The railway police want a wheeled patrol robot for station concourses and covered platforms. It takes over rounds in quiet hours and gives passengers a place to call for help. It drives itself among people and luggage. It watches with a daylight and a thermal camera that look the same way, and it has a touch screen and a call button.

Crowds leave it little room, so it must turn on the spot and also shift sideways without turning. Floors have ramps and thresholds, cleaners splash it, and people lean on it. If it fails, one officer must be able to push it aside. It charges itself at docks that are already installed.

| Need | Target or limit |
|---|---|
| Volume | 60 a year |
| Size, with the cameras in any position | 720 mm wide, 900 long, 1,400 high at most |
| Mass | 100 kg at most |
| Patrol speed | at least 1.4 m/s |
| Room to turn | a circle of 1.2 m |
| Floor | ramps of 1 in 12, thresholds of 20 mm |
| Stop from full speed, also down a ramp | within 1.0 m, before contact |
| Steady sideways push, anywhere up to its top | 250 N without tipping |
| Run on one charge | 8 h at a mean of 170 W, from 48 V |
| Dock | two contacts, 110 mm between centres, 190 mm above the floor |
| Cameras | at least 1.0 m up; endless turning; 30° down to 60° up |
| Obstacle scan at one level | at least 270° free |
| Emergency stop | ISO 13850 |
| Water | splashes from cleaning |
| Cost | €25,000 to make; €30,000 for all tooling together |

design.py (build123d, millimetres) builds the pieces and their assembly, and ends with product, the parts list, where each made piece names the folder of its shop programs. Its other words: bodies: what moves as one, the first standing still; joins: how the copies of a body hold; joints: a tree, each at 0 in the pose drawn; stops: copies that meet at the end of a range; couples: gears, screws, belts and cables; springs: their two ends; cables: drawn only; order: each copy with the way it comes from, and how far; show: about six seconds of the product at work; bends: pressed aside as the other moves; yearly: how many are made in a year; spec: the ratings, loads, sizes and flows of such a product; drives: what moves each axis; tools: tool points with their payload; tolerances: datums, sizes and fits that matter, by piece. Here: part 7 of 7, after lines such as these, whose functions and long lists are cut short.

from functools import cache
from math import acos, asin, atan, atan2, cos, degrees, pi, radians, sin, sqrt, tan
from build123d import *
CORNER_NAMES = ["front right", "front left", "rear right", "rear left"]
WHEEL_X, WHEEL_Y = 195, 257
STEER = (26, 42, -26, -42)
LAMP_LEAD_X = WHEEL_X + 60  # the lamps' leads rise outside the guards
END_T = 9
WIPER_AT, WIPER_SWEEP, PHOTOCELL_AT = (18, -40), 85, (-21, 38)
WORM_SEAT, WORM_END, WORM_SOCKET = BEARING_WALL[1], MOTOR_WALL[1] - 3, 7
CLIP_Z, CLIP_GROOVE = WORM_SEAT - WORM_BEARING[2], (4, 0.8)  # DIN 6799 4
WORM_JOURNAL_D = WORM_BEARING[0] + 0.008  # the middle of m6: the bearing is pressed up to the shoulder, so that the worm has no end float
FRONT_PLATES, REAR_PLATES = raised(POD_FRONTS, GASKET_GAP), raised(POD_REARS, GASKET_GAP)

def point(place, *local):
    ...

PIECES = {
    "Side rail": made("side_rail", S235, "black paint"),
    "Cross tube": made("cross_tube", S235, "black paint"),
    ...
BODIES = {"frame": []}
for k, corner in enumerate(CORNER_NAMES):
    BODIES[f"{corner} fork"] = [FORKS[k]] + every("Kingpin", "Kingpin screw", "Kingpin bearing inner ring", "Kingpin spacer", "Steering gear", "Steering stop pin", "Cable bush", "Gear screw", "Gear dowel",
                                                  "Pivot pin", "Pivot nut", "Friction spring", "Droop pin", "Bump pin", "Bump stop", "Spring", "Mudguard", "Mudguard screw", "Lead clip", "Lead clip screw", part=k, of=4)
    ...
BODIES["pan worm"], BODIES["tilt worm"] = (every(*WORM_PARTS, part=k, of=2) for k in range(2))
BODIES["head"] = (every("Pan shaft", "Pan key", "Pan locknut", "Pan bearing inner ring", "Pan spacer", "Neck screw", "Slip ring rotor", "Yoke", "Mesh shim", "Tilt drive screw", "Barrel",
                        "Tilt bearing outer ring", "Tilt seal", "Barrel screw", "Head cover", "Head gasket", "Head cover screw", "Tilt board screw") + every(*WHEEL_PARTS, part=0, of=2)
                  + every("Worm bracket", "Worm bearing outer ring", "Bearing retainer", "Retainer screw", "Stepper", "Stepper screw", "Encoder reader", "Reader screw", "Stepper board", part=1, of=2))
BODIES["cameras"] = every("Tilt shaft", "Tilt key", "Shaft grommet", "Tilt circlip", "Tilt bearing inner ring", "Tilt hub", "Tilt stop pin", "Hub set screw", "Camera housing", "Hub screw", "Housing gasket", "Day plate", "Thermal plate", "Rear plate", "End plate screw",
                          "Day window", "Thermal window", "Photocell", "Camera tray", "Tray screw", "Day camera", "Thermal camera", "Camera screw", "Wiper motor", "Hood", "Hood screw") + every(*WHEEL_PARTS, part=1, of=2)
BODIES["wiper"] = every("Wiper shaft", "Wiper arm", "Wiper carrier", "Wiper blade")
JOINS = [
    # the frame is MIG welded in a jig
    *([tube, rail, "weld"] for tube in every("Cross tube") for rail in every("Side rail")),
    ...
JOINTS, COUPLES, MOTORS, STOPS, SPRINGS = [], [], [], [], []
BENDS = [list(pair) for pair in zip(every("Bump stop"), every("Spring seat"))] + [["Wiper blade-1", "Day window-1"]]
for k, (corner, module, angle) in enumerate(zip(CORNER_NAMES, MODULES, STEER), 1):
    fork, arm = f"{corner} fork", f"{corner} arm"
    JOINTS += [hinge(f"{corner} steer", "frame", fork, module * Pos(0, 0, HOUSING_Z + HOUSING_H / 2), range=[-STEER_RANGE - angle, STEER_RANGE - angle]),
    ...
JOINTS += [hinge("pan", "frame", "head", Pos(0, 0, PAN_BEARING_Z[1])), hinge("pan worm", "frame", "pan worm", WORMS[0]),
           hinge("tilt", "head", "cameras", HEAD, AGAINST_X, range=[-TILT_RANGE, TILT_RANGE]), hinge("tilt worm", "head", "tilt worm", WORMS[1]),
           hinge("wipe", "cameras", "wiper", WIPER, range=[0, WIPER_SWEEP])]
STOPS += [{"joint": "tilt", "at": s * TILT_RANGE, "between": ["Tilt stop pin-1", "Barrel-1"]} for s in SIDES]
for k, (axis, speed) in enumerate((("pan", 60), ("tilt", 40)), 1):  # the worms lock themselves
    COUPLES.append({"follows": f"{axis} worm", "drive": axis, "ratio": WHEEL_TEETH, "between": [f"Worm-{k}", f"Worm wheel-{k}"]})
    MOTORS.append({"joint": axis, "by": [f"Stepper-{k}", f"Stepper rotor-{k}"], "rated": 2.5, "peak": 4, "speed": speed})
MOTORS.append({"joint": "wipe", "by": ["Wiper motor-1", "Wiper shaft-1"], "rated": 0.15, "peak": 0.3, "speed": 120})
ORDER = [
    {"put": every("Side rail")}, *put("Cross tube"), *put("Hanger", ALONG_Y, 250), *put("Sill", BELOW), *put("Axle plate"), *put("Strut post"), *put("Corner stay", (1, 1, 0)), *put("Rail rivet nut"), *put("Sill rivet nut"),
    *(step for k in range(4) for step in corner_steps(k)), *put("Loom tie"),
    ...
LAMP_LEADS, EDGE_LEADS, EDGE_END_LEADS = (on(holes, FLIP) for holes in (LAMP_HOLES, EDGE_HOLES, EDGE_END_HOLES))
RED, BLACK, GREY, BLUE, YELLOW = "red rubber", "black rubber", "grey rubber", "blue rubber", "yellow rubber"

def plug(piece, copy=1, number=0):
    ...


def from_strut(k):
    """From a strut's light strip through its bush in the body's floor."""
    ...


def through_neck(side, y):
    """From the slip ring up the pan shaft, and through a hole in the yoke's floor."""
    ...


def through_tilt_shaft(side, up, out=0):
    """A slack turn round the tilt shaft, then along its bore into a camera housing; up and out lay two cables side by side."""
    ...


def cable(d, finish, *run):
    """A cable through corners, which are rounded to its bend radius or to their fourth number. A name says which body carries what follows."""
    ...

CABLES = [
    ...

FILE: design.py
    cable(3, BLACK, LAMP_LEADS[2], (-LAMP_LEAD_X - 9, 287, 269), (-248, -74, 269), (-248, -74, 298), (114, -74, 298), (114, -96, 298), plug("IO board", 1, 1)),
    cable(3, BLACK, LAMP_LEADS[3], (LAMP_LEAD_X, 287, 269), (LAMP_LEAD_X, 287, 295), (238, 205, 295), (187, 166, 295), (187, -96, 295), (154, -96, 295), plug("IO board", 1, 5)),
    # supplies in the body
    cable(4, BLACK, plug("Terminal block", 1, 2), (-133, 98, 636), (-133, 6, 636), (-133, 6, 600), (51, 6, 600), (51, 40, 600), plug("Computer", 1, 11)),
    cable(3, BLACK, plug("Terminal block", 1, 1), (-155, 98, 612), (-155, 0, 612), (-66, 0, 612), plug("Router", 1, 5)),
    cable(3, BLACK, plug("Terminal block", 1, 5), (-133, 120, 606), (-96, 96, 576), (-96, -24, 576), (-96, -24, 604), (178, -24, 604), (178, -72, 604), (178, -72, 568), plug("Amplifier", 1, 2)),
    cable(3, BLACK, plug("Terminal block"), (-177, 98, 608), (-177, -12, 608), (-48, -12, 608), (-48, -12, 835), (-48, -40, 835), plug("IO board", 2, 11)),
    cable(3, BLACK, plug("Terminal block", 1, 3), (-177, 120, 608), (-102, 120, 608), (-102, 15, 608), (30, 15, 608), (30, 15, 865), plug("Stepper board", 1)),
    cable(3, GREY, plug("IO board", 2, 13), (-54, 40, 835), (-54, 84, 835), (-96, 84, 835), (-96, 84, 600), (-96, 120, 600), (-155, 120, 600), plug("Terminal block", 1, 4)),  # CAN joins the steppers' 24 V here
    # computer and router
    cable(4, BLUE, plug("Computer", 1, 10), (51, 0, 600), (-66, 0, 600), (-66, -36, 600), plug("Router", 1, 6)),
    cable(5, BLACK, plug("Computer", 1, 3), (51, -40, 802), (51, -156, 808), (0, -156, 768), plug("Screen")),
    cable(3, GREY, plug("Computer", 1, 4), (51, 0, 808), (51, -90, 808), (51, -90, 861), (-99, -90, 861), (-99, 0, 861), plug("Round camera", 1)),
    cable(3, GREY, plug("Computer", 1, 1), (74, 0, 806), (74, 84, 812), (99, 84, 861), (99, 0, 861), plug("Round camera", 2)),
    cable(3, GREY, plug("Computer", 1, 2), (74, 40, 804), (0, 114, 856), plug("Round camera", 3)),
    cable(3, GREY, plug("Computer"), (74, -40, 896), (0, -40, 896), (0, -82, 963), plug("Microphone array")),
    cable(3, GREY, plug("Computer", 1, 5), (51, 40, 855), plug("IO board", 2, 14)),
    cable(3, GREY, plug("Computer", 1, 9), (51, -40, 604), (-78, -40, 604), (-78, -40, 575), (-78, -242, 575), plug("Depth camera")),
    cable(3, GREY, plug("Computer", 1, 6), (74, -40, 592), (74, -140, 592), (0, -140, 592), plug("IMU")),
    cable(3, GREY, plug("Computer", 1, 7), (74, 0, 592), (142, 0, 592), (142, -72, 592), (142, -72, 568), plug("Amplifier")),
    cable(3, BLACK, plug("Amplifier", 1, 1), (160, -114, 568), (96, -114, 568), (96, -114, 636), (0, -114, 636), (0, -114, 593), plug("Loudspeaker")),
    cable(2, BLACK, plug("Router"), (-66, 48, 788), (-66, 90, 788), (-135, 90, 788), (-141, 0, 716), plug("Antenna", 1)),
    cable(2, BLACK, plug("Router", 1, 1), (-66, -48, 784), (-48, -96, 784), (135, -96, 784), (135, 0, 784), (141, 0, 716), plug("Antenna", 2)),
    # the body's lamps, fan, buttons and sensor
    cable(2, GREY, plug("Alarm button"), (-29, -107, 922), (-29, -10, 922), (-29, -10, 896), (-60, -10, 896), (-60, -10, 815), plug("IO board", 2, 8)),

    cable(2, GREY, plug("Call button"), (29, -107, 922), (29, 10, 922), (29, 10, 815), plug("IO board", 2, 9)),
    cable(2, BLACK, plug("IO board", 2), (-42, -30, 875), (-40, -30, 918), plug("Beacon", 1, 1)),
    cable(2, BLACK, plug("IO board", 2, 1), (-42, -20, 875), (54, -30, 919), plug("Beacon", 2)),
    cable(2, BLACK, *from_strut(0), (-164, -243, 564), (-60, -243, 564), (-60, -72, 564), (-60, -72, 780), (-60, -10, 875), plug("IO board", 2, 2)),
    cable(2, BLACK, *from_strut(1), (164, -243, 564), (164, -84, 564), (96, -84, 564), (96, -84, 875), (-36, -84, 875), (-36, 0, 875), plug("IO board", 2, 3)),
    cable(2, BLACK, *from_strut(2), (-164, 243, 584), (-78, 243, 584), (-78, 72, 584), (-78, 72, 875), (-38, 72, 875), (-38, 10, 875), plug("IO board", 2, 4)),
    cable(2, BLACK, *from_strut(3), (164, 243, 568), (-42, 243, 568), (-42, 20, 568), (-42, 20, 780), (-60, 20, 780), (-60, 20, 875), plug("IO board", 2, 5)),
    cable(2, BLACK, plug("Fan"), (0, 96, 563), (-48, 96, 563), (-48, 30, 563), (-48, 30, 875), plug("IO board", 2, 6)),
    cable(3, GREY, plug("Air sensor"), (0, -212, 612), (-48, -212, 612), (-48, -30, 612), (-48, -30, 815), plug("IO board", 2, 7)),
    # pan drive, and the fixed side of the slip ring
    cable(3, BLACK, plug("Stepper board", 1, 2), (-33, -15, 865), (-33, 48, 865), plug("Stepper", 1)),
    cable(2, GREY, plug("Stepper board", 1, 3), (-18, 0, 825), (-18, -42, 825), (-18, -42, 946), plug("Encoder reader", 1)),
    cable(3, BLACK, plug("Stepper board", 1, 1), (5, 0, 865), plug("Slip ring stator")),
    cable(3, BLUE, plug("Router", 1, 2), (-66, 16, 884), (-5, 0, 884), plug("Slip ring stator", 1, 1)),
    cable(3, BLUE, plug("Router", 1, 3), (-66, -16, 884), (0, -5, 884), plug("Slip ring stator", 1, 2)),
    # head
    cable(3, BLUE, "head", plug("Slip ring rotor"), *through_neck(-1, 0), (-31, 0, 1093), *through_tilt_shaft(-1, 1.3), (-101, 59, 1142), (-130, 59, 1141), plug("Day camera")),
    cable(3, BLUE, "head", plug("Slip ring rotor", 1, 1), *through_neck(1, 2), (31, 2, 1093), *through_tilt_shaft(1, 0), (101, 49, 1141), (130, 49, 1141), plug("Thermal camera")),
    cable(3, BLACK, "head", plug("Slip ring rotor", 1, 2), *through_neck(1, -2), (31, -2, 1100), (31, -25, 1100), (15, -25, 1154), plug("Stepper board", 2)),
    cable(3, BLACK, "head", plug("Stepper board", 2, 2), (-15, 25, 1154), (40, 25, 1154), (40, 25, 1108), (40, 48, 1108), plug("Stepper", 2)),
    cable(2, GREY, "head", plug("Stepper board", 2, 3), (0, -40, 1114), (14, -40, 1123), plug("Encoder reader", 2)),
    cable(2, BLACK, "head", plug("Stepper board", 2, 1), (0, -44, 1154), (-26, -44, 1111), *through_tilt_shaft(-1, -1.5, 5), (-101, 0, 1101), (-112, -22, 1101), plug("Wiper motor")),
    cable(2, GREY, "cameras", plug("Thermal camera", 1, 1), (130, 45, 1125), (109, 45, 1125), (109, 45, 1179), plug("Photocell")),
]


def steering(angles):
    return {f"{corner} steer": angle - drawn for corner, angle, drawn in zip(CORNER_NAMES, angles, STEER)}


def driving(turns):
    return {f"{corner} wheel": 360 * turn for corner, turn in zip(CORNER_NAMES, turns)}


SPIN = degrees(atan2(WHEEL_Y, WHEEL_X))  # every axle points at the middle, to turn on the spot

product = {
    "name": "Wheeled police patrol robot",
    "yearly": 60,
    "pieces": PIECES,
    "bodies": BODIES,
    "joins": JOINS,
    "joints": JOINTS,
    "couples": COUPLES,
    "stops": STOPS,
    "springs": SPRINGS,
    "bends": BENDS,
    "drives": MOTORS,
    "tools": [{"on": "Day window-1", "at": point(FRONT_PLATES[0], 0, 0, END_T), "payload_kg": 0}],
    # Supply rails
    #   48 V: battery, 40 Ah -> 60 A fuse -> main switch -> two 80 A contactors in series -> bus bar; its minus is bonded to the frame at one M6 stud.
    #         Every core that has only the 60 A fuse ahead of it is 10 mm2: the main leads, the bond, and the taps to the converters' ways and the precharge relay.
    #         The drivers' ways of the bus bar (25 A fuses, 4 mm2) lie behind the contactors, the converters' ways (7.5 A, 1.5 mm2) ahead of them.
    #         A relay and 22 ohm across the second contactor fill the drives' capacitors before it closes; their thin lead has 3 A at the relay and 5 A at the bus bar.
    #         Socket and dock plates charge at 10 A, each through a diode of its own, so that neither is live from the battery or from the other;
    #         their 15 A fuse sits beside the main fuse, at the battery's end of the lead. The dock switches on when it finds the 5 V pilot on the plates.
    #   24 V, 10 A: converter -> fuse block. 6 A: block in the body -> computer 1.7 A, amplifier 1 A. 3 A: safety relay -> four brakes, 0.5 A each to lift; the drivers then hold them at half voltage.
    #         2 A: safety relay -> switched 24 V for the stepper boards and the wiper, 1.2 A in all; 1 A on each stepper board guards the slip ring and the wiper's lead.
    #   12 V, 10 A: converter -> fuse block. 6 A: block in the body -> IO board and router, which feeds lidar and cameras on their Ethernet cables.
    #         3 A: safety relay, with its coils and the drop sensors. 2 A: chassis IO board.
    #   The fuses of 24 V and 12 V are electronic: they trip below the converters' current limit, and the main switch resets them.
    #   5 V and 3.3 V are made on the boards; the computer's USB ports feed the screen, the small cameras, the IMU and the microphones.
    # Loads and inputs
    #   Hub motors, 10 A peak: a wheel driver (2 x 15 A) an axle; one cable through each kingpin, with 3 phases, 4 encoder, 2 brake and 2 release switch cores.
    #   Steering servos, 6 A peak, with driver and encoder inside: 48 V, CAN and STO looped out of the wheel drivers, one cable each.
    #   Pan and tilt steppers, 1 A a phase, and their encoders: a stepper board each, on switched 24 V and CAN; the tilt board through the slip ring.
    #   Wiper motor: switched 24 V and CAN, looped out of the tilt board: the thermal camera's input.
    #   Skirt lamps: chassis IO board. Beacons, strut lights, fan, buttons, air sensor: body IO board.
    #   The BMS reports charge, current and temperature on the chassis's CAN bus; at 10 % the robot goes to its dock.
    # Stop circuit
    #   Stop buttons (front and rear in series), safety edges (each corner's in series with an end's) and drop sensors: safety relay. At every stop its own contacts break the brakes' 24 V,
    #   which the drivers cannot make from the motors' voltage, and it takes STO from wheels and steering on two channels. Stop buttons and edges also drop both
    #   contactors and the switched 24 V, so that all eleven drives are dead. It reads the contactors' mirror contacts, and reports to the computer on CAN.
    #   The drop sensors stop the robot before it touches anything. The relay picks their field by the fastest of the four wheel encoders:
    #   0.85 m from the skirt above 0.5 m/s, 0.35 m below. The fields are the same all round, so that no steering angle enters.
    #   With 0.16 s for sensor, relay and brakes and 273 N on 86 kg, the stop takes 0.53 m from 1.4 m/s, where the controller caps the speed, and 0.12 m from 0.5 m/s.
    #   Obstacles are muted only below 0.04 m/s, to dock or pass a narrow door; an edge then stops it in 0.1 s and 4.3 mm, within its 5 mm of travel.
    #   After either stop button, a touch or a drop only the reset button restarts it. A charging lead in the socket, a live dock or a thrown release lever keeps the drives off.
    #   With its four release levers thrown the dead robot is pushed by its struts; the wheels are steered by hand.
    # Leads that run together are tied into looms
    # A motor's cable unplugs at the axle, and its slim plug passes the kingpin; each conduit unplugs at both ends
    # The slip ring's leads pass the shafts with their crimped contacts bare, and these are then latched into their plugs
    "cables": CABLES,
    "order": ORDER,
    # Each gear is centred by its socket on the kingpin; the two dowel holes are reamed through both, and the pair is marked and stays together
    "tolerances": {"together": [["Steering gear", "Kingpin"]],
                   "Worm": {"features": [{"at": [WORM_JOURNAL_D / 2, 0, (CLIP_Z + WORM_SEAT) / 2], "size": "js6"}]}},
    "show": [
        {"move": {**steering((0, 0, 0, 0)), "pan": -50}, "seconds": 1},
        {"move": {**driving((1, 1, 1, 1)), "pan": 50, "tilt": 25}, "seconds": 1.8},
        {"light": True, "seconds": 0.3},
        {"move": {**steering((SPIN, -SPIN, -SPIN, SPIN)), "tilt": -30, "wipe": WIPER_SWEEP}, "seconds": 1.4},
        {"move": {**driving((2, 0, 2, 0)), "pan": 0, "tilt": 45, "wipe": 0}, "seconds": 1.9},
    ],
    "spec": {"size": [640, 816, 1206], "grams": 75000, "volts": 48, "watts": 170, "run_hours": 8},
}
